**Background**
A provincial plant-protection service treats rice and vegetable terraces that tractors cannot reach. Crews with knapsack sprayers are slow and stand in the spray. The service will tender for an electric agricultural spraying multirotor drone, 150 a year, to be flown by two-person crews and repaired in district workshops.

**Goals**
- Carry 10 litres of spray liquid.
- Spray 0.4 to 1.2 L/min on each side. Droplet size must be adjustable in flight, independently of flow.
- Treat a swath of at least 3.5 m.
- Fly 12 minutes on a charge while the tank empties, at a mean draw of no more than 3,100 W.
- Give at least 1.5 times the full take-off weight in thrust, for gusts on slopes.
- Let one person refill the tank and change the battery without tools.
- Let a workshop replace a damaged rotor arm without soldering.

**Constraints**
- Mass: 15 kg ready to fly with battery and empty tank; 25 kg at take-off.
- Supply: 44.4 V nominal, to suit the service's charging and test equipment.
- Take-off and landing on a 2 m square pad, with propellers turning inside its edges.
- Stowed for the service's pick-up trucks: no more than 850 x 850 mm on the floor and 700 mm high, with nothing taken off but the battery leads.
- Landing: three times the full weight, shared evenly by the landing gear.
- Environment: pesticide and foliar-feed mist, dust, 0 to 40 °C, and a daily rinse with the battery removed. No dripping when spraying stops.
- Price: no more than EUR 7,000 for each aircraft with one battery set. Spare parts are priced in the same tender, so parts that break should be cheap and few in kind.

---

**What has to be lifted**

At 25 kg, four rotors would each carry 61 N in hover. My tally of the pieces is heavier: 16.4 kg dry, so 26.4 kg with a full tank. I size for that, at 26.4 x 9.81 / 4 = 65 N a rotor, and come back to the excess in the check.

Six rotors would survive a motor failure. On the same 1,300 mm circle they stand 650 mm apart, which leaves room for 560 mm propellers. Their disc area is 1.48 m², against 1.82 m² for four of 762 mm. That costs 11% more hover power, plus two more arms, motors and controllers. Mass and price both point to four. One hazard stays open: if one rotor stops, the aircraft comes down. So the flight controller keeps it inside a fence round terrace and pad, at no more than 5 m/s and 5 m above the terrace, and cuts every rotor at 60 degrees of tilt. I allow half a second for that, in which the other three, at the 118 N found below and with the tank empty, can add 3 x 118 / 16.4 x 0.5 = 10.8 m/s sideways. Over a 30 degree slope it then drops 33 m in 2.6 s and lands 15.8 x 3.1 = 49 m out. While the rotors turn, crew and bystanders stay 60 m outside the fence, and further off below a steeper slope. Fence and cut-off are still to be set up and tested, and the service has yet to say whether its crews can keep that distance.

A 762 mm disc lifting 65 N needs 496 W ideally, or 2.0 kW for four. With 57% overall efficiency I expect 3.48 kW, about 78 A. Each shaft needs some 2.5 N m at 2,750 rpm, which is the motor's rating. Its peak of 5.7 N m corresponds to about 147 N of thrust, so that is my structural load. The controllers hold each arm to 48 A. Since thrust goes with power to the two-thirds, that gives 65 x (48/19.6)^(2/3) = 118 N.

I buy stator and magnet ring, and turn the base, bell and shaft around two sealed 6901 bearings. There is no gearbox to keep clean.

**Two plates and four arms**

The 147 N acts 467 mm from the middle of an arm's screws: 69 N m. A single plate working over 100 mm of width at 120 MPa would have to be 5.9 mm thick. Two 2 mm plates set 48 mm apart carry the moment as a couple of 69 / 0.050 = 1.4 kN, weigh a third less, and enclose the electronics between them. I estimate about 120 MPa beside the battery sockets, still to be tested.

The decks and arm tubes are carbon. In 6061 they would be cheaper, and a workshop could saw and drill a spare, but they would weigh about 1.7 kg, some 0.7 kg more, and the mass overrules that. Glass outer plies and sealed edges keep the carbon off the aluminium, which would corrode. The decks' nuts are set in epoxy, and spare tubes come sawn and drilled. The arms are 30 x 2 mm tube. Where the tube starts, the moment is 147 x 0.352 = 52 N m, or 45 MPa.

**Folding without trusting the latch**

Sideways folding loses: the arm roots are 403 mm apart and each arm with its motor is longer than that, so neighbours would overlap. The arms fold down instead, on a 6 mm shoulder screw 19 mm below the tube's axis. Thrust then presses the butt faces together above the screw. The screw takes at least 54 N m / 34 mm = 1.6 kN, in double shear.

The latch only holds the arm's weight on the ground: at most 1.51 kg x 9.81 x 0.38 m over 24.6 mm, or 230 N at rest, and three times that in a hard landing. Its hardened hook has a 5 degree cam, shallow enough to lock by friction, and a captive knurled nut clamps it. The blades swing on posts and fold along the arm.

**Tank and spray**

The tank hangs between the legs from four M5 screws. Its funnel brings the last of the liquid to the outlet, where a flat bottom would leave a puddle. I estimate 13.2 L inside, so 10 L has air above it. The filler stands on a nose behind the deck, clear of the battery. The full load lies about 23 mm behind the middle, which asks only 1.2 N more of each rear rotor.

Flat-fan tips tie droplet size to pressure. A threefold flow range needs a ninefold pressure range, so from the pump's 3.5 bar the low end would be 0.4 bar, under the 0.7 bar that the anti-drip valves need to open. I choose spinning discs: the pump sets flow and disc speed sets droplet size. At 1.2 L/min and 9,000 rpm a 60 mm disc needs 0.02 kg/s x 942 rad/s x 0.03² m² = 0.017 N m, and its motor gives 0.03.

The discs hang 1,416 mm apart on two 12 mm booms, with their axes 80 mm outside the front propellers' circles. Disc springs in the hinges hold a boom at any angle while it is folded.

Liquid passes a cock, strainer, diaphragm pump, flow meter and tee in 8 mm hose. A 6 mm hose tied behind each boom feeds the atomiser, so the boom tube stays dry.

**Made 150 at a time**

Hatch and panels are laser cut, and the panels are bent. The decks are cut from carbon plate by water jet, which leaves a radius of some 0.5 mm in the slots' corners, clear of the panels' tabs. Arm seats, fold heads, motor mounts and boom hinges are milled from 6061, with cutter radii left in their corners. Legs, skids, rails and crossbar are sawn tube.

Moulds pay for the blades, 600 of each hand a year, and for the tee halves that join the landing gear, 2,400 of the common size. The halves are alike, part at the tube's middle and have draft. The tank is rotationally moulded in HDPE at 3 mm, parted at its shoulder, with turned fittings spin-welded on. The splash cover is vacuum-formed in HDPE. The camera case, pump cradle and battery frame are printed in PA12, since 150 a year would not repay tools.

**Wiring, assembly and repair**

Two six-cell 16 Ah packs in series give 44.4 V and 710 Wh. They sit under two straps. A splash cover stands over packs, plugs and leads, held down by a third strap. With the cover off, pulling either anti-spark plug cuts every drive. A varnished board feeds each arm through its own 60 A fuse. An arm's harness runs through an 18 mm way, 17.6 mm in its bush, which passes the XT60 plug: with two corners cut, that fits a 16.9 mm circle.

Seats, spacers, leg sockets and tank go on the lower deck first, then the avionics and landing gear. The panels and upper deck close the box, and the board goes in through the hatch. Arms with their motors follow, then propellers, booms with their hoses, and the battery with its cover. To replace an arm, the workshop opens the hatch, unplugs the leads, opens the latch and draws the fold screw.

**Check against the brief**

- 10 litres: met in volume, by the estimated 13.2 L, but not within the take-off mass.
- 15 kg dry and 25 kg at take-off: missed, at 16.4 and 26.4 kg, even with carbon decks and arm tubes. Filling to 8 litres keeps take-off at 24.4 kg, which leaves 0.6 kg for denser mixes. The excess of 1.4 kg has to be worked out of the milled parts and the packs, which must still last the 12 minutes.
- 44.4 V: met.
- 12 minutes at 3,100 W: to be tested. It takes 620 of 710 Wh. At half a tank I expect 3.48 x (21.4/26.4)^1.5 = 2.5 kW. Hovering with a full tank throughout would drain the packs in 12 minutes.
- Thrust: to be tested; 4 x 118 N is 1.8 times the real weight.
- Flow of 0.4 to 1.2 L/min a side: to be tested; the 5 L/min pump has twice the capacity needed.
- Droplet control, swath and dripping: to be tested. The tank's head is only about 0.03 bar against the valves' 0.7.
- 2 m pad: met, about 1,680 mm over turning propellers.
- Stowed size: met, about 720 x 720 mm and 633 mm high, where 850 x 850 and 700 are allowed.
- Landing at three times the weight: to be tested. Each leg takes 194 N, 75 mm off its line at the socket, which is 64 MPa in 16 x 1.5 mm tube. The nylon tees are unproven.
- Refill and battery change without tools: met, by a winged cap, a lift-off cover, three straps and two plugs.
- Arm replacement without soldering: met; every lead unplugs.
- Mist, dust, rinsing and 0 to 40 °C: to be tested. The deck has seals and drains. Wet plugs can short and start a fire, so packs and plugs fly under the splash cover, which goes back over the empty sockets for the rinse. Its rim stands on the bare deck, but the sockets' mouths are 14 mm higher, clear of what creeps under. The packs' cooling under it has to be tested at 40 °C, and their full current at 0 °C.
- Price: not costed. Before the tender the aircraft has to be costed against the EUR 7,000, and its spares priced. Common tees and a rotationally moulded tank lower the price, but carbon decks and arm tubes raise it.

One more weak spot: the spray discs hang only 35 mm above the ground, so the aircraft needs its pad and should not land in stubble.

**Still open**

The model that follows doesn't have this yet:

- Lighter build: holds up release, as 10 litres now break the 25 kg limit.

design.py (build123d, millimetres) builds the pieces and their assembly, and ends with product, the parts list, where each made piece names the folder of its shop programs. Its other words: bodies: what moves as one, the first standing still; joins: how the copies of a body hold; joints: a tree, each at 0 in the pose drawn; stops: copies that meet at the end of a range; cables: drawn only; order: each copy with the way it comes from, and how far; show: about six seconds of the product at work; carries: the load of its use; yearly: how many are made in a year; spec: the ratings, loads, sizes and flows of such a product; drives: what moves each axis; tools: tool points with their payload; balances: it walks, flies, swims or balances; tolerances: datums, sizes and fits that matter, by piece. Part 1 of 4:

FILE: design.py
"""Four-rotor crop sprayer for 10 litres: plate frame, folding arms, funnel tank and a boom with two rotary atomisers."""
import functools
import math

from build123d import *


# Metric threads
PITCH = {2.5: 0.45, 3: 0.5, 4: 0.7, 5: 0.8, 6: 1}
CLEAR = {2.5: 2.9, 3: 3.4, 4: 4.5, 5: 5.5, 6: 6.6}
CORE = {2.5: 2.05, 3: 2.5, 4: 3.3, 5: 4.2, 6: 5}

DECK_Z, DECK_T, DECK_GAP = 416, 2, 48  # underside of the lower deck, plate, room between the plates
DECK_HALF, DECK_CORNER = 175, 210  # from the middle to the sides and to the cut corners
FLOOR_Z = DECK_Z + DECK_T
ROOF_Z = FLOOR_Z + DECK_GAP
TOP_Z = ROOF_Z + DECK_T
PANEL_T, PANEL_BEND, PANEL_INSET, PANEL_BED = 1.5, 1.5, 4, 0.3  # the bed of silicone round each panel
PANEL_H = DECK_GAP - PANEL_BED
TAB_W, TAB_PITCH = 16, 72  # tabs of the side panels
SPACER_D, SPACER_AT, SPACER_THREAD = 8, (108, 160), 10
HATCH, HATCH_OPENING, HATCH_Y, HATCH_T = (160, 228), (136, 202), -16, 1.5  # under the battery; the board comes out through it
OPENING_Y, SPONGE_T, SEAL_T = -20, 3, 2  # closed-cell seals, free and squeezed
HATCH_SCREWS = [(x, y) for y in (-120, -90, 90) for x in (-74, 74)]
CLINCH_D, PLUG_D = 4.2, 12
GROMMETS = [(x, 138) for x in (-88, 88)]
DRAINS = [(x, y) for y in (-35, 35) for x in (-158, 158)]
AERIALS = [(x, 158) for x in (-70, 70)]  # behind the tank
MAST_AT, MAST_GROMMET = (-212, 30), (-150, 30)

# Arms, from the front right one anticlockwise
ARM_ANGLES, DIHEDRAL = (-45, 45, 135, 225), 5
FOLD_R, ARM_L, FOLD = 285, 370, 84  # middle to butt face, butt face to rotor, travel
SEAT_W, NECK_H, NECK_R, NECK_L = 30, 32, 7, 44
SEAT_BACK, PRONG_L, PRONG_T, SEAT_TAPER = -115, 33, 7, (-72, -50)
SEAT_SCREWS = [(x, y) for x in (-108, -89) for y in (-8, 8)]
SEAT_DOWELS, DOWEL_D = [(x, 0) for x in (-111, -88)], 3
WAY_D, SEAT_BORE, SEAT_BORE_END = 18, 24, -52  # the cable way passes an XT60 plug
LINER_D, LINER_L, LINER_BACK, GRIP_T = 20, 16, 1, 5
ARM_LEADS = [(0, 3.5, 4), (0, -3.5, 4), (4.5, 0, 2.5)]  # y, z and diameter of plus, minus and signal in the fold
PIN_DROP, LUG_R, LUG_W, FORK_W, FORK_BACK = 19, 6.5, 13.8, 16, -14
PIN_EYE, PIN_BUSH, LEAD_IN = 6.02, 8, 0.4  # for an ISO 7379 shoulder screw 6 and its flanged bushes
HEEL_H, HEEL_L = 7, 8  # the head's heel meets the fork's roof
HEAD_L, SPIGOT_L, SPIGOT_D, HEAD_BOLT = 18, 40, 25.7, 44
CROSS_D, SADDLE_T = 4.3, 2  # holes for the M4 bolts through tubes, and their saddle washers
LATCH_AT, CATCH_AT, LATCH_THREAD = (-38, 5), (9, 5), 8
LATCH_T, LATCH_TAIL, LATCH_BACK, LATCH_PLAY = 3, 8, 16, 0.15
CAM, CAM_RESERVE = 5, 5  # degrees: the slope of the hook's flank, and its further travel as it wears
BUSH_D, BUSH_FLANGE, BUSH_H, LOCK_T, LOCK_TURNS = 8, 14, 4.5, 5, 3
TUBE_D, TUBE_WALL = 30, 2

# Motor mount, about the point where the rotor's axis crosses the tube's
POD_HALF, POD_NOSE, POD_WAIST, POD_BACK = 27, 40, -18, -44
POD_TOP, POD_BOTTOM, POD_ROOF, POD_WALL, COVER_T = 17, -15, 13, 2.5, 2
SOCKET_END, SOCKET_W, SOCKET_R, POD_WAY, POD_BORE = -88, 35, 12, 24, TUBE_D + 0.1
SOCKET_KEEL = -19  # thick enough for the screw that keys the tube
EAR_END, EAR_H, SLIT, SLIT_SAW, SLIT_END = -60, 16, 1.5, 50, (-68, 38)
PINCH_SCREWS, POD_BOLT = [(-82, 22), (-67, 22)], -79
COVER_SCREWS = [(x, s * y) for x, y in ((32.5, 19.5), (-23, 20.5)) for s in (-1, 1)]
PHASE_AT, PHASE_SLOT, LAMP_AT = 31, (10, 23, 3.1), (-31, 0)  # the slot passes the motor's MR60 plug
PHASES, PHASE_LEAD = (-4, 0, 4), 3
DRIVER, DRIVER_X, PHASE_SOCKET = (50, 30, 11), 10, (10, -10)  # the motor controller

# Motor, from the face of its mount
BASE_R, BASE_T, BOSS_R, BOSS_H, POST_R, POST_H = 43, 3, 24, 9, 17, 32.2
PILOT_R, PILOT_H, BASE_VENT_R, BASE_VENT_D, BASE_VENTS = 14, 2, 33, 14, 8
PILOT_L = PILOT_H - 0.3  # the pilot stops short of its recess's floor, so that the flange seats
MOTOR_SCREWS = [(19 * math.cos(math.radians(a)), 19 * math.sin(math.radians(a))) for a in (45, 135, 225, 315)]
BORE_R, RACE_R, RACE_W, BEARING_TOP = 6, 12, 6, 31  # bearing 6901
RACE_PRESS, PRELOAD, RACE_SPRING = 0.01, 0.03, 1  # an M7 seat, with retaining compound; the inner sleeve is the shorter; room for a wave washer
SLEEVE_BAND, END_WASHER_T = 0.02, 2  # the sleeves are faced as a pair; a heavy washer clamps the inner rings
RACE_LOW = RACE_SPRING - PILOT_H
SLEEVE_L = BEARING_TOP - RACE_LOW - 2 * RACE_W
STATOR_R, STACK, SLOTS, POLES = 40.5, 18, 36, 42
RING_R, RING_Z, RING_H = 46, 8, 20
BELL_R, BELL_Z, BELL_H, BELL_ROOF = 48, 5, 40, 37
BELL_HUB_R, BELL_HUB_Z, LAND_R, WINDOW, WINDOWS, SPOKE = 17, 33.2, 7.75, (23, 40), 6, 8
SHAFT_HEAD_R, SHAFT_HEAD_H, BELL_FIT = 8, 2.5, 12.03  # the bell is bonded on, and clamped under the head

# Folding propeller 30 x 9 inch
HUB_SCREWS = [(x, y) for x in (-6.5, 6.5) for y in (-10.5, 10.5)]
PIVOT, POST_D, HUB_T, HUB_BLOCK, HUB_END_R, PLATE_T = 30, 12, 5.5, (25, 30), 13, 3
PEG_D, PEG_H = 8, 2.8  # each post ends in a peg that the plate holds
ROOT_R, ROOT_T, WASHER_T, WASHER_D = 17, 6, 1, 25
WAVE_T, WAVE_GAP = 0.3, 1.3  # a wave washer, 2.5 high when free, and the room in which it presses
HUB_H = HUB_T + ROOT_T + 2 * WASHER_T + WAVE_GAP
BLADE = [  # from the pivot: leading edge, trailing edge, twist, thickness, thickness at the edges, camber
    (20, 16, -16, 0, ROOT_T, ROOT_T, 0), (36, 18, -21, 7, 5.4, 3.2, 0.7), (56, 21, -29, 15, 4.6, 1.4, 1.6), (83, 24, -38, 17, 4.4, 0.9, 2.4),
    (121, 24, -39, 14, 4.3, 0.9, 2.6), (176, 22, -34, 11, 4, 0.9, 2.4), (236, 19, -27, 8.5, 3.3, 0.9, 2), (291, 14, -21, 7, 2.7, 0.9, 1.5),
    (329, 9, -15, 6.5, 2, 0.9, 0.9), (351, 0, -9, 6, 1.3, 0.9, 0.2)]
PROP_ANGLES = (93, 80, 75, 90)  # to the arm

# Landing gear
LEAN, LEG_Y, LEG_D, GEAR_WALL = 12, 70, 16, 1.5
SKID_X, SKID_L, FOOT_R, FOOT_DEEP = 260, 504, 12, 18
BAR_Z, BAR_D, BAR_WALL = 120, 20, 1
CUP_W, CUP_L, CUP_FLOOR, CUP_FOOT, CUP_FOOT_T, CUP_BOLT = 22, 52, 14, 42, 8, 42
CUP_SCREWS, CUP_BORE = (-35, -19, 4), LEG_D + 0.2
TEE_WALL, TEE_GAP, TEE_BUTT, TEE_DRAFT = 3, 0.8, 8.5, 1.5
PIP_D, PIP_HOLE, PIP_AT = 3, 3.3, 28  # pips in the tees clock the tubes
TEE = dict(stem_d=LEG_D, half=20, stem=38, bolts=[(15, 15)])
BAR_TEE = dict(stem_d=BAR_D, half=22, stem=84, bolts=[(17, 15), (17, 77)])

# Tank
TANK_W, TANK_L, TANK_R, TANK_WALL = 332, 240, 26, 3
TANK_TOP, TANK_SHOULDER, TANK_TIP, TIP_Y = 405, 308, 160, -28
RIB_R, RIB_Y = 62, -83
BEAD_Y, BEAD_R, BEAD_DEEP = 42, 20, 4
NOSE_R, FILLER_Y, FILLER_D = 54, 222, 62  # behind the deck
HANGERS = [(x, y) for y in (-79, 79) for x in (-104, 104)]
HANGER_R, HANGER_H, INSERT_D, INSERT_L = 24, DECK_Z - TANK_TOP, 6, 8
NECK_THREAD, FILLER_H, OUTLET_D, OUTLET_R, OUTLET_L = 72, 20, 12, 9, 13
BALL_VALVE_MINI_D = 9.728  # thread, major diameter
BALL_VALVE_MINI_BORE = 6  # bore
BALL_VALVE_MINI_L = 39  # length, end to end
BALL_VALVE_MINI_DEEP = 7.5  # depth of the female thread
BALL_VALVE_MINI_MALE = 7  # length of the male thread
BALL_VALVE_MINI_AF = 17  # both hexagons, across flats
BALL_VALVE_MINI_BALL = 8.4  # ball diameter
BALL_VALVE_MINI_STEM = 5  # stem diameter
BALL_VALVE_MINI_H = 25  # from the pipe's axis to the handle's top
BALL_VALVE_MINI_REACH = 22  # length of the T handle
PIPE_D, PIPE_PITCH, PIPE_L = BALL_VALVE_MINI_D, 0.907, BALL_VALVE_MINI_MALE  # G1/8
COCK_HALF, COCK_FLATS, COCK_BORE = BALL_VALVE_MINI_L / 2, BALL_VALVE_MINI_AF, BALL_VALVE_MINI_BORE

# Boom and atomisers
BOOM_D, BOOM_WALL, NOZZLE_X, BOOM_FOLD = 12, 1, 708, 90 + LEAN
BOOM_PIN, BRACKET_Z, BRACKET_W, BRACKET_EAR, BRACKET_FORK = 19, (-41, -21), 22, -22, 12
BOOM_ROOT, TONGUE_W, TONGUE_R, TONGUE_L, BOOM_ROOT_L, BOOM_SEAT = 16, 12, 7.5, 15, 44, 18
BOOM_FIT, CLOCK_D, ROOT_CLOCK = BOOM_D + 0.2, 2.5, 35  # spring pins clock bracket, tube and elbow
# The boom's friction hinge: two disc springs press a sleeve on the nylon washers in the tongue
NYLON_D, NYLON_T, NYLON_SUNK, BOOM_SLEEVE, DISH_H, DISH_FITTED, BOOM_BOLT = 12, 1.6, 1.2, (10, 6.1, 6), 1, 0.8, 25
NYLON_FACE = TONGUE_W / 2 - NYLON_SUNK + NYLON_T
BOOM_GAP = (-NYLON_FACE - 0.4, NYLON_FACE)
ELBOW_R, ELBOW_Z, ELBOW_STUD, STUD_D, BOOM_PAST = 9.5, (-11, 13), 12, 8, 6
NOZZLE_R, CAP_H, CAP_SPIGOT, NOZZLE_DROP, STUD_SCREW = 20, 20, 6, 31, 12.5  # the motor's face lies so far under the boom
FEED_R, FEED_D, FEED_TOP, FEED_KNEE, FEED_BEND, FEED_SLANT, FEED_L = 16, 4, 29, -14, 10, 19, 22  # behind the motor
VALVE_D, VALVE_L, VALVE_Z = 12, 30, 21  # behind the boom
SHROUD_L, SHROUD_SCREWS, SHROUD_MOUTH, DISC_R, DISC_DROP = 33, (45, 225), 27, 30, 39
WELL_R, WELL_WALL, WELL_FLOOR, GROOVES, GROOVE_W, GROOVE_DEEP, NOTCH_D = 13, 2, -42, 24, 1.5, 0.8, 3  # the disc's upper side
SPIN_R, SPIN_H, SPIN_COLLAR, SPIN_STUD, SPIN_SCREWS = 13.2, 16, 35, 9, 9.5  # outrunner 2008
TOMMY_D, TOMMY_Z = 3.2, -25  # a 3 mm pin through shroud and shaft holds the rotor while the disc is changed

# Pump and plumbing, about the middle of the crossbar
CRADLE_Z, CRADLE_T, CRADLE_W, CRADLE_TOP, CRADLE_BOLTS = -14, 4, 24, 14, (18, 44)
PUMP_Y, PUMP_Z, PUMP_R, PUMP_X = 51, -40, 22, (-25, 15, 75)
PUMP_SCREWS = [(x, PUMP_Y + y) for x in (28, 66) for y in (-18, 18)]
PUMP_IN, PUMP_OUT = (-40, PUMP_Y, -32), (22, 81, -48)
METER_X, LINE_Z, SPLIT_X, SPLIT_TILT = 63, -58, 14, 50
STRAINER_R, STRAINER_HEAD, STRAINER_PORT, BOWL_L, BOWL_THREAD = 12, 24, (-20, -13), 34, 20
HOSE_D, HOSE_BORE, PUSH_IN, BOOM_HOSE = 8, 5.5, 12, 6

# Battery, boards and sensors
PACK, PAD_T, STRAP_X, STRAP_Y, STRAP_W = (72, 160, 98), 2, 88, 45, 25
LOOP_BAR, LOOP_Z, LOOP_PITCH, LOOP_FOOT = 4, 5.5, 42, 2.5  # footman loops for 25 mm webbing
SPLASH, SPLASH_Y, SPLASH_R, SPLASH_WALL, SPLASH_LEAN = (190, 274, 112), -35, 16, 1.5, 5  # the cover over packs and plugs; its walls lean in
SPLASH_STRAP = (101, -17)  # its loops stand outside the cover, and their screws clear the leads under the deck
PACK_Z = TOP_Z + SEAL_T + HATCH_T + PAD_T
FOAM_T = 4
QS10, XT60, XT30, MR60 = (36, 15, 28), (15.6, 8.2, 16), (10.2, 5.2, 10), (21, 8.5, 18)
INLETS, INLET_FLANGE, INLET_SCREW, INLET_PROUD = [(0, y) for y in (-159, -139)], (54, 20), 22.5, 14
GASKET_T, GASKET_FITTED = 1.5, 1.3
HEXAGON_STANDOFF_M = 3  # thread, major diameter
HEXAGON_STANDOFF_L = 8
HEXAGON_STANDOFF_AF = 5.5  # width across flats
HEXAGON_STANDOFF_DEPTH = 4.0  # thread depth from each end; half of L where it runs right through
BOARD, BOARD_Y, BOARD_T, BOARD_Z = (130, 84), -76, 2.4, FLOOR_Z + HEXAGON_STANDOFF_L
BOARD_HOLES = [(x, y) for y in (-36, 36) for x in (-59, 59)]
ARM_SOCKETS = [(57, -14), (57, 14), (-57, 14), (-57, -14)]
XT30_PADS, XT60_PADS, XT30_POLE, XT60_POLE, QS10_POLE, MR60_POLE = 27.9, 49.6, 2.5, 3.6, 9, 6.6
LEAD_PADS, LEAD_PAD_D = [(-29, 0), (-9.5, -28), (9.5, -28), (29, -28)], 5.5  # plus, the link's two ends and minus, for 6 AWG
AUX_SOCKETS = [(-40, 37), (28, 37), (44, 37)]  # power module, pump, 12 V converter
CAMERA_Y, CAMERA_W, CAMERA_L, CAMERA_DROP, LENS_DROP = -175, 42, 24, 46, 27
CAMERA_SCREWS, COLLAR_Y, COLLAR_D = [(x, 15) for x in (-26, 26)], 17, 8.5
CAMERA_NUTS, CAMERA_EAR = [(x, CAMERA_Y + y) for x, y in CAMERA_SCREWS], 3
MAST_D, MAST_FOOT_H, MAST_L, PUCK_D, PUCK_H = 6, 36, 133, 54, 11

UP = (Align.CENTER, Align.CENTER, Align.MIN)
X, Y, Z = Vector(1, 0, 0), Vector(0, 1, 0), Vector(0, 0, 1)


def sin(degrees):
    return math.sin(math.radians(degrees))


def cos(degrees):
    return math.cos(math.radians(degrees))


def swung(point, degrees):
    x, y = point
    return x * cos(degrees) - y * sin(degrees), x * sin(degrees) + y * cos(degrees)


def tangent(centre, r, point, side):
    """Where a line from the point touches the circle."""
    dx, dy = point[0] - centre[0], point[1] - centre[1]
    x, y = swung((r, 0), math.degrees(math.atan2(dy, dx) + side * math.acos(r / math.hypot(dx, dy))))
    return centre[0] + x, centre[1] + y


def aimed(point, way):
    return Plane(origin=point, z_dir=way).location


def rod(point, way, d, length, mode=Mode.ADD):
    with Locations(aimed(point, way)):
        Cylinder(d / 2, length, align=UP, mode=mode)


def bore(point, way, d, depth):
    rod(point, way, d, depth, Mode.SUBTRACT)


def drilled(point, way, d, depth, angle=118):
    """A blind hole that ends in the drill's point."""
    bore(point, way, d, depth)
    with Locations(aimed(Vector(point) + Vector(way) * depth, way)):
        Cone(d / 2, 0, d / 2 * cos(angle / 2) / sin(angle / 2), align=UP, mode=Mode.SUBTRACT)


def tapped(point, way, d, depth):
    """A blind thread, drilled three pitches deeper."""
    bore(point, way, d, depth)
    drilled(point, way, CORE[d], depth + 3 * PITCH[d])


def lead_in(point, way, d, size=LEAD_IN):
    """The chamfer at a bore's mouth."""
    with Locations(aimed(point, way)):
        Cone(d / 2 + size, d / 2, size, align=UP, mode=Mode.SUBTRACT)


def block(x, y, z, mode=Mode.ADD):
    with Locations((sum(x) / 2, sum(y) / 2, sum(z) / 2)):
        Box(x[1] - x[0], y[1] - y[0], z[1] - z[0], mode=mode)


def blend(sketch, point, r):
    fillet(sketch.vertices().sort_by_distance((*point, 0))[0], r)


def outline(corners):
    """A polygon; a third number rounds that corner."""
    with BuildSketch() as sketch:
        Polygon(*[c[:2] for c in corners], align=None)
        for c in corners:
            if len(c) > 2:
                blend(sketch, c[:2], c[2])
    return sketch.sketch


def spun(profile):
    """The half section (radius, z) of a turned piece."""
    return Plane.XZ * outline(profile)


def holes(points, d):
    with Locations(*points):
        Circle(d / 2, mode=Mode.SUBTRACT)


# ---------------------------------------------------------------- centre frame
def leg_x(z):
    return SKID_X - (z - FOOT_R) * sin(LEAN) / cos(LEAN)


SEAT_HOLES = [swung((FOLD_R + x, y), a) for a in ARM_ANGLES for x, y in SEAT_SCREWS]
DOWEL_HOLES = [swung((FOLD_R + x, y), a) for a in ARM_ANGLES for x, y in SEAT_DOWELS]
LOOPS = [(x, y) for y in (-STRAP_Y, STRAP_Y) for x in (-STRAP_X, STRAP_X)] + [(s * SPLASH_STRAP[0], SPLASH_STRAP[1]) for s in (-1, 1)]
LOOP_SCREWS = [(x, y + s * LOOP_PITCH / 2) for x, y in LOOPS for s in (-1, 1)]
SPACERS = [swung((s * SPACER_AT[0], -SPACER_AT[1]), a) for a in (0, 90, 180, 270) for s in (-1, 1)]
LEGS = [(1, -1), (1, 1), (-1, 1), (-1, -1)]  # side, end
CUP_HOLES = [(s * (leg_x(DECK_Z) + x), e * LEG_Y) for s, e in LEGS for x in CUP_SCREWS]


def deck_outline(ears):
    """The octagon with its ears and the holes and slots that both decks share."""
    edge = DECK_CORNER * math.sqrt(2) - DECK_HALF
    with BuildSketch() as deck:
        add(outline([(*swung((s * edge, -DECK_HALF), a), 8) for a in (0, 90, 180, 270) for s in (-1, 1)]))
        for ear in ears:
            add(outline(ear))
        fillet([v for v in deck.vertices() if abs(abs(v.X) - DECK_HALF) < 0.01 and abs(v.Y) < edge - 10], 8)
        holes(SEAT_HOLES + SPACERS, CLEAR[4])
        with PolarLocations(DECK_HALF - PANEL_INSET - PANEL_T / 2, 4), GridLocations(0, TAB_PITCH, 1, 2):
            Rectangle(PANEL_T + 0.4, TAB_W + 0.6, mode=Mode.SUBTRACT)
    return deck.sketch


def make_lower_deck():
    reach = leg_x(DECK_Z) + CUP_W / 2 + 1
    ears = [[(s * 160, e * LEG_Y - 26), (s * reach, e * LEG_Y - 11, 6), (s * reach, e * LEG_Y + 11, 6), (s * 160, e * LEG_Y + 26)] for s, e in LEGS]
    with BuildPart() as deck:
        with BuildSketch():
            add(deck_outline(ears))
            holes(CUP_HOLES, CLEAR[4])
            holes(HANGERS, CLEAR[5])
            holes([(x, BOARD_Y + y) for x, y in BOARD_HOLES], CLEAR[3])
            holes(CAMERA_NUTS, CLINCH_D)
            holes(GROMMETS, PLUG_D)
            holes(DRAINS, 4)
            holes(DOWEL_HOLES, DOWEL_D + 0.2)
            holes(AERIALS, CLEAR[6])
            holes([(0, CAMERA_Y + COLLAR_Y)], COLLAR_D + 0.5)
        extrude(amount=DECK_T)
    return deck.part


def make_upper_deck():
    x, y = MAST_AT
    with BuildPart() as deck:
        with BuildSketch():
            add(deck_outline([[(-160, y - 44), (x - 12, y - 20, 12), (x - 12, y + 20, 12), (-160, y + 44)]]))
            with Locations((0, OPENING_Y)):
                RectangleRounded(*HATCH_OPENING, 8, mode=Mode.SUBTRACT)
            holes(HATCH_SCREWS + LOOP_SCREWS, CLINCH_D)
            holes([MAST_AT], CLEAR[4])
            holes([MAST_GROMMET, *HANGERS], PLUG_D)  # a key reaches the tank's screws through these
            with Locations(*INLETS):  # QS10 panel sockets
                RectangleRounded(QS10[0] + 0.6, QS10[1] + 0.6, 0.8, mode=Mode.SUBTRACT)
                holes([(-INLET_SCREW, 0), (INLET_SCREW, 0)], CLEAR[3])
        extrude(amount=DECK_T)
    return deck.part


PANEL_HALF = (DECK_CORNER - PANEL_INSET) * math.sqrt(2) - (DECK_HALF - PANEL_INSET)
PANEL_WING = (DECK_HALF - PANEL_INSET - PANEL_HALF) / math.sqrt(2) - SEAT_W / 2 - PANEL_BED


def make_side_panel():
    """Its outer face lies on z = 0; the wings turn in to the arm seats."""
    setback = (PANEL_BEND + PANEL_T) * sin(22.5) / cos(22.5)
    with BuildPart() as panel:
        with BuildSketch(Plane.XZ):
            with BuildLine():
                tip = swung((PANEL_WING, 0), 45)
                FilletPolyline((-PANEL_HALF - tip[0], tip[1]), (-PANEL_HALF, 0), (PANEL_HALF, 0), (PANEL_HALF + tip[0], tip[1]), radius=PANEL_BEND + PANEL_T)
                inner, inward = PANEL_HALF - setback * PANEL_T / (PANEL_BEND + PANEL_T), swung((0, PANEL_T), 45)
                end = (PANEL_HALF + tip[0] + inward[0], tip[1] + inward[1])
                FilletPolyline((-end[0], end[1]), (-inner, PANEL_T), (inner, PANEL_T), end, radius=PANEL_BEND)
                for s in (-1, 1):
                    Line((s * end[0], end[1]), (s * (PANEL_HALF + tip[0]), tip[1]))
            make_face()
        extrude(amount=PANEL_H / 2, both=True)
        with BuildSketch(), GridLocations(TAB_PITCH, 0, 2, 1):
            Rectangle(TAB_W, DECK_GAP + 2 * DECK_T - 0.4)
        extrude(amount=PANEL_T)
    return panel.part


def make_deck_spacer():
    r = SPACER_D / 2
    with BuildPart() as spacer:
        revolve(spun([(0, 0), (r - 0.3, 0), (r, 0.3), (r, DECK_GAP - 0.3), (r - 0.3, DECK_GAP), (0, DECK_GAP)]), Axis.Z)
        tapped((0, 0, 0), Z, 4, SPACER_THREAD)
        tapped((0, 0, DECK_GAP), -Z, 4, SPACER_THREAD)
    return spacer.part


def make_hatch():
    with BuildPart() as hatch:
        with BuildSketch():
            with Locations((0, HATCH_Y)):
                RectangleRounded(*HATCH, 8)
            holes(HATCH_SCREWS, CLEAR[3])
        extrude(amount=HATCH_T)
    return hatch.part


def make_hatch_seal():
    with BuildPart() as seal:
        with BuildSketch():
            with Locations((0, HATCH_Y)):
                RectangleRounded(*HATCH, 8)
                RectangleRounded(HATCH_OPENING[0], HATCH[1] - 18, 8, mode=Mode.SUBTRACT)
            holes(HATCH_SCREWS, 6)
        extrude(amount=SPONGE_T)
    return seal.part


def make_socket_seal():
    """Between the deck and the flanges of both battery sockets"""
    with BuildPart() as seal:
        with BuildSketch():
            with Locations((0, (INLETS[0][1] + INLETS[1][1]) / 2)):
                RectangleRounded(INLET_FLANGE[0], 2 * INLET_FLANGE[1], 3)
            with Locations(*INLETS):
                Rectangle(*QS10[:2], mode=Mode.SUBTRACT)
                holes([(-INLET_SCREW, 0), (INLET_SCREW, 0)], CLEAR[3])
        extrude(amount=GASKET_T)
    return seal.part


def make_battery_pad():
    with BuildPart() as pad:
        with BuildSketch():
            RectangleRounded(2 * PACK[0], PACK[1], 8)
            with GridLocations(PACK[0], PACK[1] / 2 - 6, 2, 2):
                RectangleRounded(40, 52, 8, mode=Mode.SUBTRACT)
        extrude(amount=PAD_T)
    return pad.part


def make_battery_frame():
    """A low rim that places both packs under their straps"""
    with BuildPart() as frame:
        with BuildSketch():
            RectangleRounded(2 * PACK[0] + 6, PACK[1] + 6, 7.5)
            RectangleRounded(2 * PACK[0] + 1, PACK[1] + 1, 5, mode=Mode.SUBTRACT)
        extrude(amount=PAD_T + 7)
        chamfer(frame.faces().sort_by(Axis.Z)[-1].inner_wires()[0].edges(), 1)
    return frame.part


# ---------------------------------------------------------------- arm fold
SEAT_PIN = swung((0, -PIN_DROP), DIHEDRAL)
SEAT_CATCH = swung(CATCH_AT, DIHEDRAL)
LATCH_L = math.dist(LATCH_AT, SEAT_CATCH)
LATCH_SLOPE = math.degrees(math.atan2(SEAT_CATCH[1] - LATCH_AT[1], SEAT_CATCH[0] - LATCH_AT[0]))
LATCH_EYE, CAM_OFFSET = BUSH_D + 0.05, LATCH_L * sin(CAM) / cos(CAM)
DECK_EDGE = (DECK_CORNER - FOLD_R - LATCH_AT[0], DECK_GAP / 2 + DECK_T - LATCH_AT[1])
LATCH_OPEN = math.degrees(math.atan2(DECK_EDGE[1], DECK_EDGE[0]) - math.asin(LATCH_BACK / math.hypot(*DECK_EDGE))) - LATCH_SLOPE


def round_shoulders(start, length):
    """Rounds the two upper edges of the neck that seat and head share."""
    with BuildSketch(Plane.YZ.offset(start)) as corners:
        with Locations((0, NECK_H / 2)):
            Rectangle(SEAT_W + 2, 2 * NECK_R)
        RectangleRounded(SEAT_W, NECK_H, NECK_R, mode=Mode.SUBTRACT)
    extrude(corners.sketch, amount=length, mode=Mode.SUBTRACT)


def make_arm_seat():
    high, neck, gap, root = DECK_GAP / 2, NECK_H / 2, DECK_GAP / 2 - PRONG_T, SEAT_BACK + PRONG_L
    butt, web = (-neck * sin(DIHEDRAL) / cos(DIHEDRAL), neck), (-22, -neck)
    with BuildPart() as seat:
        with BuildSketch(Plane.XZ) as side:
            add(outline([(SEAT_BACK, high), (SEAT_BACK, gap), (root, gap, 4), (root, -gap, 4), (SEAT_BACK, -gap), (SEAT_BACK, -high),
                         (SEAT_TAPER[0], -high, 6), (SEAT_TAPER[1], -neck, 12), (*web, 8), tangent(SEAT_PIN, LUG_R, web, 1), SEAT_PIN, butt,
                         (SEAT_TAPER[1], neck, 12), (SEAT_TAPER[0], high, 6)]))
            with Locations(SEAT_PIN):
                Circle(LUG_R)
            blend(side, swung((0, LUG_R - PIN_DROP), DIHEDRAL), 3.1)
            holes([SEAT_PIN], PIN_EYE)
        extrude(amount=SEAT_W / 2, both=True)
        round_shoulders(-NECK_L, NECK_L + 5)
        with BuildSketch(Plane.XY.offset(SEAT_PIN[1] + HEEL_H)), Locations((FORK_BACK + 20, 0)):
            RectangleRounded(40, FORK_W, 3.1)
        extrude(amount=-20, mode=Mode.SUBTRACT)
        bore((root, 0, 0), X, WAY_D, -SEAT_BACK)
        drilled((root, 0, 0), X, SEAT_BORE, SEAT_BORE_END - root, 140)
        bore((-LINER_L - LINER_BACK, 0, 0), X, LINER_D, 2 * LINER_L)
        tapped((LATCH_AT[0], -SEAT_W / 2, LATCH_AT[1]), Y, 5, LATCH_THREAD)
        for s in (-1, 1):
            lead_in((SEAT_PIN[0], s * SEAT_W / 2, SEAT_PIN[1]), -Y * s, PIN_EYE)
        for x, y in SEAT_SCREWS:
            bore((x, y, -high), Z, 4, DECK_GAP)
        for x, y in SEAT_DOWELS:
            bore((x, y, -high), Z, DOWEL_D, high)
    return seat.part


def make_fold_head():
    neck, pin = NECK_H / 2, (0, -PIN_DROP)
    heel = [(x, z - PIN_DROP) for x, z in (swung(p, FOLD - DIHEDRAL) for p in ((-3, HEEL_H), (-HEEL_L, HEEL_H), (-HEEL_L, 3)))]
    web, end, r = (HEAD_L - 4, -neck), HEAD_L + SPIGOT_L, SPIGOT_D / 2
    with BuildPart() as head:
        block((0, HEAD_L), (-SEAT_W / 2, SEAT_W / 2), (-neck, neck))
        round_shoulders(-1, HEAD_L + 2)
        rod((0, -SEAT_W / 2, -PIN_DROP), Y, 2 * LUG_R + 1, SEAT_W, Mode.SUBTRACT)  # room for the seat's lugs
        with BuildSketch(Plane.XZ):
            with Locations(pin):
                Circle(LUG_R)
            Polygon(tangent(pin, LUG_R, heel[0], -1), *heel, tangent(pin, LUG_R, heel[2], 1), pin, align=None)
            add(outline([pin, tangent(pin, LUG_R, web, -1), (*web, 6), (HEAD_L, -neck), (HEAD_L, -10), (0, -10)]))
        extrude(amount=LUG_W / 2, both=True)
        bore((0, -SEAT_W / 2, LUG_R + 3.1 - PIN_DROP), Y, 6.2, SEAT_W)  # clears the edge of the fork's roof
        with BuildSketch(Plane.XY):
            Polygon((HEAD_L, 0), (end, 0), (end, r - 0.5), (end - 0.5, r), (HEAD_L, r), align=None)
        revolve(axis=Axis.X)
        bore((0, 0, 0), X, WAY_D, end)
        bore((0, -SEAT_W / 2, -PIN_DROP), Y, PIN_BUSH, SEAT_W)
        bore((HEAD_BOLT, -SEAT_W / 2, 0), Y, 4, SEAT_W)
        tapped((CATCH_AT[0], -SEAT_W / 2, CATCH_AT[1]), Y, 5, LATCH_THREAD)
        for s in (-1, 1):
            lead_in((0, s * LUG_W / 2, -PIN_DROP), -Y * s, PIN_BUSH)
    return head.part


def make_latch():
    """Hardened. The slot's outer flank is a self-locking cam, which draws the butt faces tight as the hook is pressed down."""
    tip, low, width = LATCH_L + 11, -7, BUSH_D + 0.5
    middle, shut = math.hypot(LATCH_L, CAM_OFFSET) - (width - BUSH_D) / 2, CAM + CAM_RESERVE
    path = [(x, y - CAM_OFFSET) for x, y in (swung((middle, 0), a) for a in (-shut, 0, shut))]
    flank = math.sqrt((middle + width / 2) ** 2 - (low + CAM_OFFSET) ** 2)
    with BuildPart() as latch:
        with BuildSketch() as plate:
            add(outline([(0, -LATCH_TAIL), (LATCH_L - 14, -LATCH_TAIL, 6), (LATCH_L - 8, low), (tip, low, 2.5), (tip, 6, 2), (tip + 6, 8, 2), (tip + 6, LATCH_BACK, 1.5),
                         (30, LATCH_BACK, 10), (18, LATCH_TAIL, 10), (0, LATCH_TAIL)]))
            Circle(LATCH_TAIL)
            holes([(0, 0)], LATCH_EYE)
            SlotArc(Edge.make_three_point_arc(*path), width, mode=Mode.SUBTRACT)
            for x in (flank, flank - width):  # the mouth's lead-in
                blend(plate, (x, low), 2)
        extrude(amount=LATCH_T)
    return latch.part


BUSH_L = LATCH_T + LATCH_PLAY
BUSH = [(BUSH_D / 2 - 0.2, 0), (BUSH_D / 2, 0.2), (BUSH_D / 2, BUSH_L), (BUSH_FLANGE / 2, BUSH_L), (BUSH_FLANGE / 2, BUSH_H)]


def make_latch_bush():
    with BuildPart() as bush:
        revolve(spun([(2.6, 0), *BUSH, (2.6, BUSH_H)]), Axis.Z)
    return bush.part


# The catch's journal is shorter than the hook is thick, so that the knurled nut clamps the hook to the head
CATCH_IN, CATCH_L, RELIEF, RELIEF_R = 6.5, LATCH_T - 0.2, 1.5, 1.9
CLIP_Z, CLIP_R, CLIP_GROOVE, CLIP_T = LATCH_T + LOCK_T + LOCK_TURNS * PITCH[5], 2, 0.8, 0.7  # DIN 6799 clip 4
CATCH_END, CATCH_SLOT = CLIP_Z + 3.5, (1, 1.5)
CATCH_FOOT = [(2, -CATCH_IN), (2.5, 0.5 - CATCH_IN), (2.5, -RELIEF), (RELIEF_R, -RELIEF), (RELIEF_R, 0), (BUSH_D / 2, 0), (BUSH_D / 2, CATCH_L)]
CATCH_STEM = [(2, CATCH_END), (2.5, CATCH_END - 0.5), (2.5, CLIP_Z + CLIP_GROOVE), (CLIP_R, CLIP_Z + CLIP_GROOVE), (CLIP_R, CLIP_Z), (2.5, CLIP_Z),
              (2.5, CATCH_L + RELIEF), (RELIEF_R, CATCH_L + RELIEF), (RELIEF_R, CATCH_L)]


def make_catch_stud():
    with BuildPart() as stud:
        revolve(spun([(0, -CATCH_IN), *CATCH_FOOT, *CATCH_STEM[::-1], (0, CATCH_END)]), Axis.Z)
        block((-3, 3), (-CATCH_SLOT[0] / 2, CATCH_SLOT[0] / 2), (CATCH_END - CATCH_SLOT[1], CATCH_END), Mode.SUBTRACT)
    return stud.part


LINER_OUT = [(LINER_D / 2 - 0.3, 0), (LINER_D / 2 - 0.03, 0.6), (LINER_D / 2 - 0.03, LINER_L)]
LINER_BORE = [(LINER_D / 2 - 0.7, 0), (LINER_D / 2 - 1.2, 1), (LINER_D / 2 - 1.2, LINER_L - 1), (LINER_D / 2 - 0.7, LINER_L)]


def make_cable_bush():
    """The harness slides through it as the arm folds"""
    with BuildPart() as bush:
        revolve(spun(LINER_OUT + LINER_BORE[::-1]), Axis.Z)
    return bush.part


def make_lead_grip():
    """Slit to go round the leads. It holds them fast in the head, so the arm draws its slack from the frame and pushes it back"""
    with BuildPart() as grip:
        with BuildSketch():
            Circle(WAY_D / 2 + 0.3)
            for y, z, d in ARM_LEADS:
                holes([(y, z)], d)
                with Locations(Pos(y, z) * Rot(0, 0, math.degrees(math.atan2(z, y)))):
                    Rectangle(WAY_D, 0.4, align=(Align.MIN, Align.CENTER), mode=Mode.SUBTRACT)
        extrude(amount=GRIP_T)
    return grip.part


def tube(d, wall, length, cross=()):
    """A length of tube along z; cross: (z, direction, diameter) of holes through both walls."""
    with BuildPart() as piece:
        with BuildSketch():
            Circle(d / 2)
            Circle(d / 2 - wall, mode=Mode.SUBTRACT)
        extrude(amount=length)
        for z, way, size in cross:
            bore(Z * z - way * d, way, size, 2 * d)
    return piece.part


ARM_TUBE = (TUBE_D, TUBE_WALL, ARM_L + POD_BACK - HEAD_L, [(HEAD_BOLT - HEAD_L, Y, CROSS_D), (ARM_L + POD_BOLT - HEAD_L, X, CROSS_D)])


def make_arm_tube():
    return tube(*ARM_TUBE)


# ---------------------------------------------------------------- motor mount
def pod_outline(inset=0, back=POD_BACK):
    half, slope = POD_HALF - inset, (POD_HALF - SOCKET_W / 2) / (POD_WAIST - POD_BACK)
    tail = half - slope * (POD_WAIST - back)
    side = [(back, -tail, 4.5) if inset else (back, -tail), (POD_WAIST, -half, 20 - inset), (POD_NOSE - inset, -half, 16 - inset)]
    return outline(side + [(c[0], -c[1], *c[2:]) for c in side[::-1]])


def make_motor_mount():
    with BuildPart() as pod:
        with BuildSketch(Plane.YZ.offset(SOCKET_END)) as ear:
            with Locations((0, (POD_TOP + SOCKET_KEEL) / 2)):
                RectangleRounded(SOCKET_W, POD_TOP - SOCKET_KEEL, SOCKET_R)
            with Locations((POD_HALF / 2, 0)):
                RectangleRounded(POD_HALF, EAR_H, 1)
            for s in (-1, 1):
                blend(ear, (SOCKET_W / 2, s * EAR_H / 2), 5.2)
        extrude(amount=POD_BACK - SOCKET_END)
        with BuildSketch(), Locations((EAR_END + 20, SOCKET_W / 2 + 10)):  # frees the clamp's jaws from the body
            RectangleRounded(40, 20, 5.2)
        extrude(amount=-SOCKET_KEEL, both=True, mode=Mode.SUBTRACT)
        extrude(Plane.XY.offset(POD_BOTTOM) * pod_outline(), amount=POD_TOP - POD_BOTTOM, dir=Z)
        with BuildSketch(Plane.XY.offset(POD_BOTTOM)):  # for the motor controller
            add(pod_outline(POD_WALL, POD_BACK + 3))
            holes(COVER_SCREWS, 8)
            offset(amount=-4.2)
            offset(amount=4.2)
        extrude(amount=POD_ROOF - POD_BOTTOM, mode=Mode.SUBTRACT)
        bore((SOCKET_END, 0, 0), X, POD_BORE, POD_BACK - SOCKET_END)
        bore((POD_BACK, 0, 0), X, POD_WAY, 8)
        lead_in((SOCKET_END, 0, 0), X, POD_BORE, 0.5)
        with BuildSketch(), Locations((SLIT_END[0] - 20, SLIT_END[1])):
            SlotCenterToCenter(40, SLIT_SAW)
        extrude(amount=SLIT / 2, both=True, mode=Mode.SUBTRACT)
        for x, y in PINCH_SCREWS:
            bore((x, y, 0), Z, CLEAR[4], POD_TOP)
            bore((x, y, EAR_H / 2), Z, 8, POD_TOP)
            bore((x, y, 0), -Z, 4, POD_TOP)
        bore((POD_BOLT, 0, 0), -Z, 4, -SOCKET_KEEL)
        with BuildSketch(Plane.XY.offset(POD_ROOF)), Locations((PHASE_AT, 0)):
            RectangleRounded(*PHASE_SLOT)
        extrude(amount=POD_TOP - POD_ROOF, mode=Mode.SUBTRACT)
        bore((0, 0, POD_TOP), -Z, 2 * PILOT_R + 0.05, PILOT_H)
        for (x, y), d in [((0, 0), 2 * RACE_R - 3), *[(p, CLEAR[4]) for p in MOTOR_SCREWS]]:
            bore((x, y, POD_ROOF), Z, d, POD_TOP - POD_ROOF)
        for x, y in COVER_SCREWS:
            tapped((x, y, POD_BOTTOM), Z, 3, 8)
    return pod.part


def make_phase_seal():
    """Slit to go round the three phase leads; it keeps spray out of the mount"""
    with BuildPart() as seal:
        with BuildSketch():
            RectangleRounded(PHASE_SLOT[0] + 1.2, PHASE_SLOT[1] + 1.2, PHASE_SLOT[2] + 0.6)
            holes([(0, y) for y in PHASES], PHASE_LEAD)
            with Locations((0, PHASES[0])):
                Rectangle(0.4, PHASE_SLOT[1], align=(Align.CENTER, Align.MIN), mode=Mode.SUBTRACT)
        extrude(amount=POD_TOP - POD_ROOF)
    return seal.part


def make_mount_cover():
    with BuildPart() as cover:
        with BuildSketch():
            add(pod_outline(0, POD_BACK + 0.3))
            holes(COVER_SCREWS, CLEAR[3])
            holes([LAMP_AT], 5.1)
        extrude(amount=COVER_T)
    return cover.part


# ---------------------------------------------------------------- motor
BASE_UNDER = [(PILOT_R - 0.3, -PILOT_L), (PILOT_R, 0.3 - PILOT_L), (PILOT_R, 0), (BASE_R - 0.5, 0), (BASE_R, 0.5), (BASE_R, BASE_T)]
BASE_OVER = [(POST_R - 0.5, POST_H), (POST_R, POST_H - 0.5), (POST_R, BOSS_H), (BOSS_R, BOSS_H), (BOSS_R, BASE_T), (BASE_R, BASE_T)]
BASE_BORE = [(RACE_R + 0.3, -PILOT_L), (RACE_R - RACE_PRESS / 2, 0.3 - PILOT_L), (RACE_R - RACE_PRESS / 2, BEARING_TOP), (RACE_R - 1.5, BEARING_TOP), (RACE_R - 1.5, POST_H)]
BASE_HOLES = [swung((BASE_VENT_R, 0), 360 * k / BASE_VENTS) for k in range(BASE_VENTS)]


def make_motor_base():
    with BuildPart() as base:
        revolve(spun(BASE_UNDER + BASE_OVER[-2::-1] + BASE_BORE[::-1]), Axis.Z)
        for points, d in ((BASE_HOLES, BASE_VENT_D), (MOTOR_SCREWS, 4)):
            for x, y in points:
                bore((x, y, 0), Z, d, BOSS_H)
    return base.part


BELL_SKIRT = [(BELL_R - 0.4, BELL_Z), (BELL_R, BELL_Z + 0.4), (BELL_R, BELL_H - 2)]
BELL_BORE = [(RING_R + 0.4, BELL_Z), (RING_R + 0.03, BELL_Z + 0.4), (RING_R + 0.03, RING_Z + RING_H), (RING_R - 1, RING_Z + RING_H)]


def bell_window():
    with BuildSketch() as window:
        Circle(WINDOW[1])
        Circle(WINDOW[0], mode=Mode.SUBTRACT)
        corner = (SPOKE / 2 / sin(180 / WINDOWS), 0)
        Polygon(corner, *[(corner[0] + x, y) for x, y in (swung((60, 0), s * 180 / WINDOWS) for s in (-1, 1))], align=None, mode=Mode.INTERSECT)
        fillet(window.vertices(), 4.5)
    return window.sketch


def make_motor_bell():
    with BuildPart() as bell:
        revolve(spun([*BELL_SKIRT, (BELL_R - 2, BELL_H), (BORE_R + 0.4, BELL_H), (BELL_FIT / 2, BELL_H - 0.4), (BELL_FIT / 2, BEARING_TOP), (LAND_R, BEARING_TOP), (LAND_R, BELL_HUB_Z),
                      (BELL_HUB_R, BELL_HUB_Z), (BELL_HUB_R, BELL_ROOF), (RING_R - 1, BELL_ROOF), *BELL_BORE[::-1]]), Axis.Z)
        with BuildSketch(Plane.XY.offset(BELL_H)):  # cooling windows
            with PolarLocations(0, WINDOWS):
                add(bell_window())
            with Locations(*HUB_SCREWS):
                Circle(1.5)
        extrude(amount=BELL_HUB_Z - BELL_H, mode=Mode.SUBTRACT)
    return bell.part


SHAFT_END, SHAFT_THREAD, SHAFT_HOLLOW = RACE_LOW + 0.5, 11, 23
SHAFT = [(BORE_R - 0.5, SHAFT_END), (BORE_R, SHAFT_END + 0.5), (BORE_R, BELL_H), (SHAFT_HEAD_R, BELL_H), (SHAFT_HEAD_R, BELL_H + SHAFT_HEAD_H - 0.4), (SHAFT_HEAD_R - 0.4, BELL_H + SHAFT_HEAD_H)]


def make_motor_shaft():
    with BuildPart() as shaft:
        revolve(spun([(0, SHAFT_END), *SHAFT, (0, BELL_H + SHAFT_HEAD_H)]), Axis.Z)
        tapped((0, 0, SHAFT_END), Z, 5, SHAFT_THREAD)
        drilled((0, 0, BELL_H + SHAFT_HEAD_H), -Z, 8, SHAFT_HOLLOW)
    return shaft.part


INNER_SLEEVE, OUTER_SLEEVE = (15, 12.1, SLEEVE_L - PRELOAD), (2 * RACE_R - 0.1, 21, SLEEVE_L)  # outside, bore, length


def ring(d, hole, length):
    with BuildPart() as piece:
        with BuildSketch():
            Circle(d / 2)
            Circle(hole / 2, mode=Mode.SUBTRACT)
        extrude(amount=length)
    return piece.part


def make_inner_sleeve():
    return ring(*INNER_SLEEVE)


def make_outer_sleeve():
    return ring(*OUTER_SLEEVE)


YOKE_R, YOKE_T, TOOTH_W, CORE_SPOKES = 28, 2.5, 2.6, 6


def make_stator_core():
    with BuildPart() as core:
        with BuildSketch(Plane.XY.offset(BOSS_H)):
            Circle(STATOR_R)
            Circle(STATOR_R - 1.5, mode=Mode.SUBTRACT)
            with PolarLocations(STATOR_R, SLOTS, 180 / SLOTS):
                Rectangle(4, 1.6, mode=Mode.SUBTRACT)
            with PolarLocations(STATOR_R - 7.5, SLOTS):
                Rectangle(13, TOOTH_W)
            Circle(YOKE_R)
            Circle(YOKE_R - YOKE_T, mode=Mode.SUBTRACT)
            with PolarLocations((POST_R + YOKE_R) / 2, CORE_SPOKES):
                Rectangle(YOKE_R - POST_R - 2, 3)
            Circle(POST_R + 2)
            Circle(POST_R + 0.02, mode=Mode.SUBTRACT)
        extrude(amount=STACK)
    return core.part


def make_stator_winding():
    with BuildPart() as winding:
        with BuildSketch(Plane.YZ.offset(YOKE_R + 0.6)), Locations((0, BOSS_H + STACK / 2)):
            SlotOverall(STACK + 6, 4.8, rotation=90)
            Rectangle(TOOTH_W, STACK, mode=Mode.SUBTRACT)
        coil = extrude(amount=10, mode=Mode.PRIVATE)
        with PolarLocations(0, SLOTS):
            add(coil)
        with Locations((0, 0, BOSS_H - 4.2)):  # the links from coil to coil
            add(ring(2 * YOKE_R + 14, 2 * YOKE_R + 3, 2))
    return winding.part


def make_magnet_ring():
    with BuildPart() as rotor:
        with BuildSketch(Plane.XY.offset(RING_Z)):
            Circle(RING_R)
            Circle(RING_R - 2, mode=Mode.SUBTRACT)
            with PolarLocations(STATOR_R + 2.5, POLES):
                Rectangle(4, 5)
        extrude(amount=RING_H)
    return rotor.part


# ---------------------------------------------------------------- propeller
def hub_outline():
    x, y = HUB_BLOCK[0] / 2, HUB_BLOCK[1] / 2
    with BuildSketch() as plate:
        for s in (-1, 1):
            with Locations((s * PIVOT, 0)):
                Circle(HUB_END_R)
        tx, ty = tangent((PIVOT, 0), HUB_END_R, (x, y), -1)
        Polygon((tx, -ty), (tx, ty), (x, y), (-x, y), (-tx, ty), (-tx, -ty), (-x, -y), (x, -y), align=None)
    return plate.sketch


def make_propeller_hub():
    with BuildPart() as hub:
        extrude(hub_outline(), amount=HUB_T)
        Box(*HUB_BLOCK, HUB_H, align=UP)
        for s in (-1, 1):
            rod((s * PIVOT, 0, 0), Z, POST_D - 0.1, HUB_H)
            rod((s * PIVOT, 0, HUB_H), Z, PEG_D - 0.04, PEG_H)
            bore((s * PIVOT, 0, 0), Z, 5, HUB_H + PEG_H)
        chamfer([peg.outer_wire().edge() for peg in hub.faces().group_by(Axis.Z)[-1]], LEAD_IN)
        for x, y in HUB_SCREWS:
            bore((x, y, 0), Z, CLEAR[3], HUB_H)
        bore((0, 0, 0), Z, 2 * SHAFT_HEAD_R + 0.05, SHAFT_HEAD_H + 0.5)
        bore((0, 0, 0), Z, 12, HUB_H)
    return hub.part


def make_hub_plate():
    with BuildPart() as plate:
        with BuildSketch():
            add(hub_outline())
            holes(HUB_SCREWS, CLEAR[3])
            holes([(-PIVOT, 0), (PIVOT, 0)], PEG_D)
        extrude(amount=PLATE_T)
    return plate.part


def make_blade_washer():
    return ring(WASHER_D, POST_D + 0.4, WASHER_T)


FULLNESS = ((0, 0), (0.04, 0.42), (0.14, 0.8), (0.33, 1), (0.6, 0.78), (0.82, 0.4), (1, 0))  # share of the chord, share of the thickness


def blade_curve(row, side):
    """Across the blade: its back (1), its middle (0) or its hollow belly (-1)."""
    x, lead, trail, twist, thick, edge, camber = row
    points = [Vector(x, y := lead + (trail - lead) * t, y * sin(twist) / cos(twist) + 4 * camber * t * (1 - t) + side * edge / 2 + (0.3 + side / 2) * (thick - edge) * f) for t, f in FULLNESS]
    return Edge.make_spline(points, parameters=[math.sqrt(t) for t, _ in FULLNESS])


def blade_section(row):
    back, belly = blade_curve(row, 1), blade_curve(row, -1)
    return Face(Wire([back, Edge.make_line(back @ 1, belly @ 1), belly, Edge.make_line(belly @ 0, back @ 0)]))


@functools.cache
def make_blade_ccw():
    """Gated behind its eye, so the knit line lies on the unloaded side; blades are paired within 0.1 g."""
    stop = (HUB_BLOCK[1] / 2, PIVOT - HUB_BLOCK[0] / 2)  # meets the hub's block at a right angle
    tx, ty = tangent((0, 0), ROOT_R, stop, 1)
    x, half = BLADE[0][:2]
    with BuildPart() as blade:
        with BuildSketch():
            Circle(ROOT_R)
            Polygon((tx, -ty), (stop[0], -stop[1]), (x, -half), (x, half), stop, (tx, ty), align=None)
            Circle(POST_D / 2 + 0.1, mode=Mode.SUBTRACT)
        extrude(amount=ROOT_T / 2, both=True)
        loft([blade_section(row) for row in BLADE])
    return blade.part


def make_blade_cw():
    with BuildPart() as blade:
        add(make_blade_ccw())
        mirror(about=Plane.XZ, mode=Mode.REPLACE)
    return blade.part

# ---------------------------------------------------------------- landing gear
def make_leg_socket():
    """The leg runs down along -z; the top face lies against the deck."""
    half, slope = CUP_W / 2, sin(LEAN) / cos(LEAN)
    with BuildPart() as socket:
        with BuildSketch(Plane.XZ):
            add(outline([(half, -half * slope), swung((-CUP_FOOT, 0), -LEAN), (*swung((-CUP_FOOT, -CUP_FOOT_T), -LEAN), 2),
                         (-half, half * slope - CUP_FOOT_T / cos(LEAN), 4), (-half, -CUP_L), (half, -CUP_L)]))
            holes([(0, -CUP_BOLT)], CROSS_D)
        extrude(amount=half, both=True)
        with BuildSketch(Plane.XY.offset(-CUP_L)):
            Rectangle(CUP_W + 2, CUP_W + 2)
            RectangleRounded(CUP_W, CUP_W, 7, mode=Mode.SUBTRACT)
        extrude(amount=CUP_L - CUP_FLOOR, mode=Mode.SUBTRACT)
        bore((0, 0, -CUP_L), Z, CUP_BORE, CUP_L - CUP_FLOOR)
        lead_in((0, 0, -CUP_L), Z, CUP_BORE, 0.5)
        for x in CUP_SCREWS:
            (px, pz), (wx, wz) = swung((x, 0), -LEAN), swung((0, -1), -LEAN)
            bore((px, 0, pz), (wx, 0, wz), 4, CUP_FLOOR + 1 if x > -half else CUP_FOOT_T + 1)
    return socket.part


LEG_L = (DECK_Z - FOOT_R) / cos(LEAN) - CUP_FLOOR - TEE_BUTT
KNEE, END_PIP, RAIL_HALF, BAR_HALF = (BAR_Z - FOOT_R) / cos(LEAN), PIP_AT - TEE_BUTT, LEG_Y - TEE_BUTT, leg_x(BAR_Z) - TEE_BUTT
LEG = (LEG_D, GEAR_WALL, LEG_L, [(END_PIP, X, PIP_HOLE), (KNEE - TEE_BUTT + sum(BRACKET_Z) / 2, Y, CLOCK_D), (KNEE - TEE_BUTT, X, PIP_HOLE),
                                 (LEG_L + CUP_FLOOR - CUP_BOLT, Y, CROSS_D)])
SKID = (LEG_D, GEAR_WALL, SKID_L, [(SKID_L / 2 + y, X, PIP_HOLE) for y in (-LEG_Y, LEG_Y)])
RAIL = (LEG_D, GEAR_WALL, 2 * RAIL_HALF, [(END_PIP, X, PIP_HOLE), (RAIL_HALF, Vector(sin(LEAN), -cos(LEAN), 0), PIP_HOLE), (2 * RAIL_HALF - END_PIP, X, PIP_HOLE)])
CROSSBAR = (BAR_D, BAR_WALL, 2 * BAR_HALF, [(END_PIP, X, PIP_HOLE), *[(BAR_HALF + x, X, CROSS_D) for x in CRADLE_BOLTS], (2 * BAR_HALF - END_PIP, X, PIP_HOLE)])


def make_leg():
    return tube(*LEG)


def make_skid():
    return tube(*SKID)


def make_rail():
    return tube(*RAIL)


def make_crossbar():
    return tube(*CROSSBAR)


def tee_half(stem_d, half, stem, bolts):
    """One of two like shells that bolts draw onto a tube along x and a tube along y."""
    r, side, low = LEG_D / 2 + TEE_WALL, stem_d / 2 + TEE_WALL, TEE_GAP / 2
    with BuildPart() as tee:
        rod((-half - 1, 0, 0), X, 2 * r, 2 * half + 2)
        rod((0, 0, 0), Y, 2 * side, stem + 1)
        if side > r:
            Sphere(side)
        with BuildSketch(Plane.XY.offset(low)):
            y = bolts[0][1]
            add(outline([(-half, 0), (half, 0), (half, y + 4, 3), (side - 1, y + 13), (1 - side, y + 13), (-half, y + 4, 3)]))
            for x, y in bolts[1:]:
                with Locations((0, y)):
                    RectangleRounded(2 * half, 12, 4)
        extrude(amount=TEE_WALL)
        with BuildSketch(Plane.XY.offset(low)), Locations((0, (stem - 20) / 2)):
            Rectangle(2 * half, stem + 20)
        extrude(amount=side, taper=TEE_DRAFT, mode=Mode.INTERSECT)
        bore((-half, 0, 0), X, LEG_D, 2 * half)
        bore((0, PIP_D, 0), Y, stem_d, stem)
        for y, d in ((0, LEG_D), (PIP_AT, stem_d)):
            rod((0, y, d / 2 + 1), -Z, PIP_D, GEAR_WALL + 1)
        for x, y in bolts:
            for s in (-1, 1):
                bore((s * x, y, 0), Z, CLEAR[3], side)
    return tee.part


def make_tee_half():
    return tee_half(**TEE)


def make_bar_tee_half():
    return tee_half(**BAR_TEE)


def make_foot():
    """A rubber ball end; the skid comes in along -z and ends at z = 0."""
    with BuildPart() as foot:
        with BuildSketch(Plane.XZ):
            with BuildLine():
                crown = CenterArc((0, FOOT_R - 8), FOOT_R, 270, 90 + 20)
                Polyline(crown @ 1, (LEG_D / 2 + 1.6, FOOT_DEEP), (LEG_D / 2 - 0.4, FOOT_DEEP), (LEG_D / 2 - 0.4, 0), (0, 0), crown @ 0)
            make_face()
        revolve(axis=Axis.Z)
    return foot.part


# ---------------------------------------------------------------- tank
def tank_outline(inset, slim=0):
    with BuildSketch() as plan:
        RectangleRounded(TANK_W - 2 * inset, TANK_L - 2 * inset, TANK_R - inset)
        with Locations((0, RIB_Y)):
            Circle(RIB_R - inset, mode=Mode.ADD)
        with Locations((0, FILLER_Y / 2 + slim)):
            SlotCenterToCenter(FILLER_Y + 2 * slim, 2 * (NOSE_R - inset - slim), rotation=90)
        for s in (-1, 1):
            blend(plan, (s * RIB_R * 0.8, inset - TANK_L / 2), 20 + inset)
            blend(plan, (s * (NOSE_R - slim), TANK_L / 2 - inset), 16 + inset)
    return plan.sketch.face()


@functools.cache
def tank_body(inset=0):
    """The tank's skin, or with inset the room inside; z = 0 at the floor."""
    shoulder, small = TANK_SHOULDER + 0.42 * inset, 0.08 * (1 - inset / 24)
    tip = Pos(0, TIP_Y) * scale(Pos(0, -TIP_Y) * tank_outline(inset, 5 * inset), small, about=(0, 0, 0), mode=Mode.PRIVATE)
    with BuildPart() as body:
        loft([Pos(0, 0, TANK_TIP + inset) * tip.face(), Pos(0, 0, shoulder) * tank_outline(inset), Pos(0, 0, TANK_TOP - inset) * tank_outline(inset + 2)], ruled=True)
        fillet(body.edges().filter_by(lambda e: abs(e.center().Z - TANK_TOP + inset) < 0.01), 14 - inset)
        fillet(body.edges().filter_by(lambda e: abs(e.center().Z - shoulder) < 0.01), 20 - inset)
        for y in (-BEAD_Y, BEAD_Y):  # beads stiffen the roof
            bore((-TANK_W, y, TANK_TOP + BEAD_R - BEAD_DEEP), X, 2 * (BEAD_R + inset), 2 * TANK_W)
    return body.part


def make_tank():
    with BuildPart() as tank:
        add(tank_body())
        add(tank_body(TANK_WALL), mode=Mode.SUBTRACT)
        bore((0, FILLER_Y, TANK_TOP), -Z, FILLER_D + 6, 6)
        bore((0, TIP_Y, TANK_TIP), Z, OUTLET_D, 6)
    return tank.part


HANGER = [(10, HANGER_H), (10, 8), (HANGER_R, 3), (HANGER_R, 0)]
INSERT_HOLE = INSERT_L + 1


def make_tank_boss():
    """Welded on over its whole face, it spreads the load in the roof and leaves it unpierced"""
    with BuildPart() as boss:
        revolve(spun([(0, HANGER_H), *HANGER, (0, 0)]), Axis.Z)
        bore((0, 0, HANGER_H), -Z, INSERT_D, INSERT_HOLE)
    return boss.part


FILLER_OUT = [(FILLER_D / 2 + 2.5, -TANK_WALL), (FILLER_D / 2 + 2.9, 0.4 - TANK_WALL), (FILLER_D / 2 + 2.9, 0), (39, 0), (39, 3)]
FILLER_TOP = [(NECK_THREAD / 2 - 1.5, FILLER_H), (NECK_THREAD / 2, FILLER_H - 1.5), (NECK_THREAD / 2, 7), (NECK_THREAD / 2 - 1.5, 7), (NECK_THREAD / 2 - 1.5, 3), (39, 3)]
FILLER_BORE = [(FILLER_D / 2, FILLER_H), (FILLER_D / 2, 16), (FILLER_D / 2 - 2, 16), (FILLER_D / 2 - 2, -TANK_WALL)]


def make_filler_neck():
    with BuildPart() as neck:
        revolve(spun(FILLER_OUT + FILLER_TOP[-2::-1] + FILLER_BORE), Axis.Z)
    return neck.part


CAP_R, CAP_SKIRT, CAP_TOP, VENT_D = 40, 17, 3, 3
VENT_HOLES = [(0, -4), (0, 4)]  # air comes in here, past the valve's umbrella
WING_R, WING_W, WING_H = (11, 37), 9, 12  # two wings for a wet glove
CAP_OUT = [(CAP_R - 0.5, -CAP_SKIRT), (CAP_R, 0.5 - CAP_SKIRT), (CAP_R, CAP_TOP - 1.5), (CAP_R - 1.5, CAP_TOP)]
